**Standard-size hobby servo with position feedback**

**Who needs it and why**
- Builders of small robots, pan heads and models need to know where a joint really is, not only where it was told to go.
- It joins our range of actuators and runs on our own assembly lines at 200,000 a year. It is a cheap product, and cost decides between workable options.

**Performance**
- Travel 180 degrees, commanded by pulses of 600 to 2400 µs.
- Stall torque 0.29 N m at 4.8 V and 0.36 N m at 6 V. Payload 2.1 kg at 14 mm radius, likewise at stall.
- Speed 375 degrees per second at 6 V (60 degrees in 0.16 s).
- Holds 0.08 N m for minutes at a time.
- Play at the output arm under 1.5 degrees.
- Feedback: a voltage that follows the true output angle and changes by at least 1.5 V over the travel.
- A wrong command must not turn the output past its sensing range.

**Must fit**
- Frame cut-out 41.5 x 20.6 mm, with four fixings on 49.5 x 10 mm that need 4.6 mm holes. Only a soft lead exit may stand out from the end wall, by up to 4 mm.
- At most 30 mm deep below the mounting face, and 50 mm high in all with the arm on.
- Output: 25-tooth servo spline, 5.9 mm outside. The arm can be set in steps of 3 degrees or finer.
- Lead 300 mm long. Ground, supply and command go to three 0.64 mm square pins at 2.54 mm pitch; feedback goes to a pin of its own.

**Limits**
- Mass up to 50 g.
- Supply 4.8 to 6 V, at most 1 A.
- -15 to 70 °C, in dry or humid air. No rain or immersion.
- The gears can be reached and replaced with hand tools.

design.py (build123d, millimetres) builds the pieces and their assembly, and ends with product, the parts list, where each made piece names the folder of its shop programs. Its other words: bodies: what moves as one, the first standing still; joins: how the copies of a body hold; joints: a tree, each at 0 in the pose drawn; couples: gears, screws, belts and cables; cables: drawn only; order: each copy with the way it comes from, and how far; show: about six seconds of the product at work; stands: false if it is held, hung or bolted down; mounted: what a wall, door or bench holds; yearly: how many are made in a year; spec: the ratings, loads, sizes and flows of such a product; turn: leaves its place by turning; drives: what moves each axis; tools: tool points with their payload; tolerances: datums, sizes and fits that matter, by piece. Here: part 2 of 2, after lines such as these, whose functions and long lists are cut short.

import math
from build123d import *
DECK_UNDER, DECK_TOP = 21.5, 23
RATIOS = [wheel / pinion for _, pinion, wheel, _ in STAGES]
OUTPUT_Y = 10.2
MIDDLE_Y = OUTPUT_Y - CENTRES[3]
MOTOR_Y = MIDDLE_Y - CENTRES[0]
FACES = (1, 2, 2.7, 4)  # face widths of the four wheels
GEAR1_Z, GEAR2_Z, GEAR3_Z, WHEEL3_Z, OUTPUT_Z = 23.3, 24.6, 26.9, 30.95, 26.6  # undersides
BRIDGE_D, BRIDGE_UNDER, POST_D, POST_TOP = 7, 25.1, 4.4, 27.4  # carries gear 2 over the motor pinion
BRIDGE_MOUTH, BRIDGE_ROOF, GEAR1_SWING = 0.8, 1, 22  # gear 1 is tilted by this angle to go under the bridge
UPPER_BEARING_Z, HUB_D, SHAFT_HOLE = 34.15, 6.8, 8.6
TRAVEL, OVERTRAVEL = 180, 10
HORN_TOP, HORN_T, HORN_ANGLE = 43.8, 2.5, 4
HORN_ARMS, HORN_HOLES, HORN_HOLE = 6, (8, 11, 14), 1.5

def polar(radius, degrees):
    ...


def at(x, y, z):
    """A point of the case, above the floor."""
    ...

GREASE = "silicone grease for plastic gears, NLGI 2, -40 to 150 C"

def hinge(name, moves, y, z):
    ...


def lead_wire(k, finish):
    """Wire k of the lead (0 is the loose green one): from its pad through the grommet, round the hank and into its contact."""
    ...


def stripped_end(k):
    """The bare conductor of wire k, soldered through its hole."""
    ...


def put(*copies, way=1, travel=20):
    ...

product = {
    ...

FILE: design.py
    "bodies": {
        "case": ["Middle case-1"],
        "output shaft": ["Output gear-1", "Star horn-1", "Potentiometer shaft-1", "Bearing outer ring-1", "Bearing inner ring-2"],
        "third gear": ["Third gear-1"],
        "second gear": ["Second gear-1"],
        "first gear": ["First gear-1"],
        "rotor": ["Motor rotor-1", "Motor pinion-1"],
    },
    "joins": [
        ["Label-1", "Top case-1", "glue"],
        ["Star horn-1", "Output gear-1", "press"],  # a push fit by hand that bears no pull without the horn screw
        # Each bearing is pressed in by its outer ring, on the bench; its inner ring slides, so that no fitting force crosses the balls.
        ["Bearing outer ring-1", "Output gear-1", "press"],
        ["Bearing outer ring-2", "Top case-1", "press"],
        ["Potentiometer shaft-1", "Output gear-1", "press"],
        ["Long pin-1", "Middle case-1", "press"],
        ["Short pin-1", "Middle case-1", "press"],
        ["Potentiometer-1", "Middle case-1", "snap"],
        ["Motor pinion-1", "Motor rotor-1", "press"],
        ["Board-1", "Motor can-1", "solder"],
        ["Board-1", "Potentiometer-1", "solder"],
    ],
    "joints": [
        # The range is the controller's; the tab meets the stop ribs OVERTRAVEL beyond each end.
        {**hinge("output", "output shaft", OUTPUT_Y, UPPER_BEARING_Z), "range": [-TRAVEL / 2, TRAVEL / 2]},
        hinge("gear 3", "third gear", MIDDLE_Y, GEAR3_Z + 3),
        hinge("gear 2", "second gear", MOTOR_Y, POST_TOP + 3),
        hinge("gear 1", "first gear", MIDDLE_Y, GEAR1_Z + 1),
        hinge("motor", "rotor", MOTOR_Y, DECK_UNDER),
    ],
    "couples": [
        {"follows": "gear 3", "drive": "output", "ratio": -RATIOS[3], "between": ["Third gear-1", "Output gear-1"]},
        {"follows": "gear 2", "drive": "gear 3", "ratio": -RATIOS[2], "between": ["Second gear-1", "Third gear-1"]},
        {"follows": "gear 1", "drive": "gear 2", "ratio": -RATIOS[1], "between": ["First gear-1", "Second gear-1"]},
        {"follows": "motor", "drive": "gear 1", "ratio": -RATIOS[0], "between": ["Motor pinion-1", "First gear-1"]},
    ],
    # 2 mN m x 278 x 0.65 gives 0.36 N m at 6 V, 0.29 at 4.8 V; 17400 rpm / 278 gives 60 degrees in 0.16 s.
    "drives": [{"joint": "output", "by": ["Motor can-1", "Motor rotor-1"], "rated": 0.29, "peak": 0.36, "speed": 375, "brake": False}],
    "tools": [{"on": "Star horn-1", "at": list(Vector(at(0, OUTPUT_Y, HORN_TOP)) + polar(HORN_HOLES[-1], HORN_ANGLE)), "payload_kg": 2.1}],
    # Supply: 4.8 to 6 V from the receiver, 0.18 A idle and 0.85 A stalled, by the red and black wires (26 AWG, 2 A) to J1.
    # Rail +2V5: the controller U1's regulator, 0.6 mA, for the potentiometer.
    # Motor: H-bridge Q1 to Q4 (4 A), by its two tabs soldered into the board at M1. No holding brake; cutting the supply stops it.
    # Potentiometer: its three legs stand in the board at RV1; its wiper goes to U1 and, by the green wire, to the feedback plug.
    # Command: pulses of 600 to 2400 us by the white wire to U1.
    "cables": [lead_wire(0, "#2fc7a8 plastic"), lead_wire(1, "white plastic"), lead_wire(2, "#d8281e plastic"), lead_wire(3, "black plastic"),
               *[stripped_end(k) for k in range(4)]],
    "order": [
        {"put": ["Middle case-1"]},
        # The lead comes with its plugs on. It is threaded through the grommet and soldered while the board lies open.
        {"group": "drive", "steps": [{"put": ["Motor can-1", "Motor rotor-1"]}, put("Motor pinion-1", travel=5), put("Board-1", way=-1, travel=5),
                                     put("Potentiometer-1", "Potentiometer shaft-1", travel=5)]},
        put("@drive", "Grommet-1", way=-1, travel=32),
        put("Motor screw-1", "Motor screw-2", travel=10),
        {"put": ["First gear-1"], "turn": {"at": at(0, MOTOR_Y + 1.2, GEAR1_Z + FACES[0]), "axis": [1, 0, 0], "angle": GEAR1_SWING},
         "path": [[0, 1.4, 0.2], [0, 0, 10]], "grease": GREASE},
        put("Long pin-1", "Short pin-1", travel=10),
        # Teeth, bores and thrust faces of all four gears are greased as they go in, 0.3 g in all.
        {**put("Second gear-1", travel=12), "grease": GREASE},
        {"group": "output", "steps": [{"put": ["Output gear-1"]}, put("Bearing inner ring-1", "Bearing outer ring-1", way=-1, travel=5)]},
        # The potentiometer's shaft comes set to mid-track, its flats along the case; the gear goes on with its tab toward the lead.
        {**put("@output", travel=12), "grease": GREASE},
        {**put("Third gear-1", travel=16), "grease": GREASE},
        {"group": "lid", "steps": [{"put": ["Top case-1"]}, put("Bearing inner ring-2", "Bearing outer ring-2", way=-1, travel=14)]},
        put("@lid"),
        # Before the cover goes on, the trimmer under the board is turned until 1500 us gives mid-travel.
        put("Bottom cover-1", way=-1, travel=8),
        put(*[f"Case screw-{k}" for k in (1, 2, 3, 4)], way=-1, travel=32),
        put("Label-1", travel=5),
        put("Star horn-1", travel=8),
        put("Servo plug-1", *[f"Servo plug contact-{k}" for k in (1, 2, 3)]),
        put("Feedback plug-1", "Feedback plug contact-1"),
    ],
    "show": [{"move": {"output": 90}, "seconds": 1.2}, {"move": {"output": -90}, "seconds": 2}, {"move": {"output": 45}, "seconds": 1.6},
             {"move": {"output": 0}, "seconds": 1.2}],
    "stands": False,  # it is bolted down by its flanges
    "mounted": ["Top case-1"],
    "spec": {"grams": 43, "volts": 6, "watts": 5.1, "loads": [{"joint": "output", "newton_metres": 0.36}]},
}
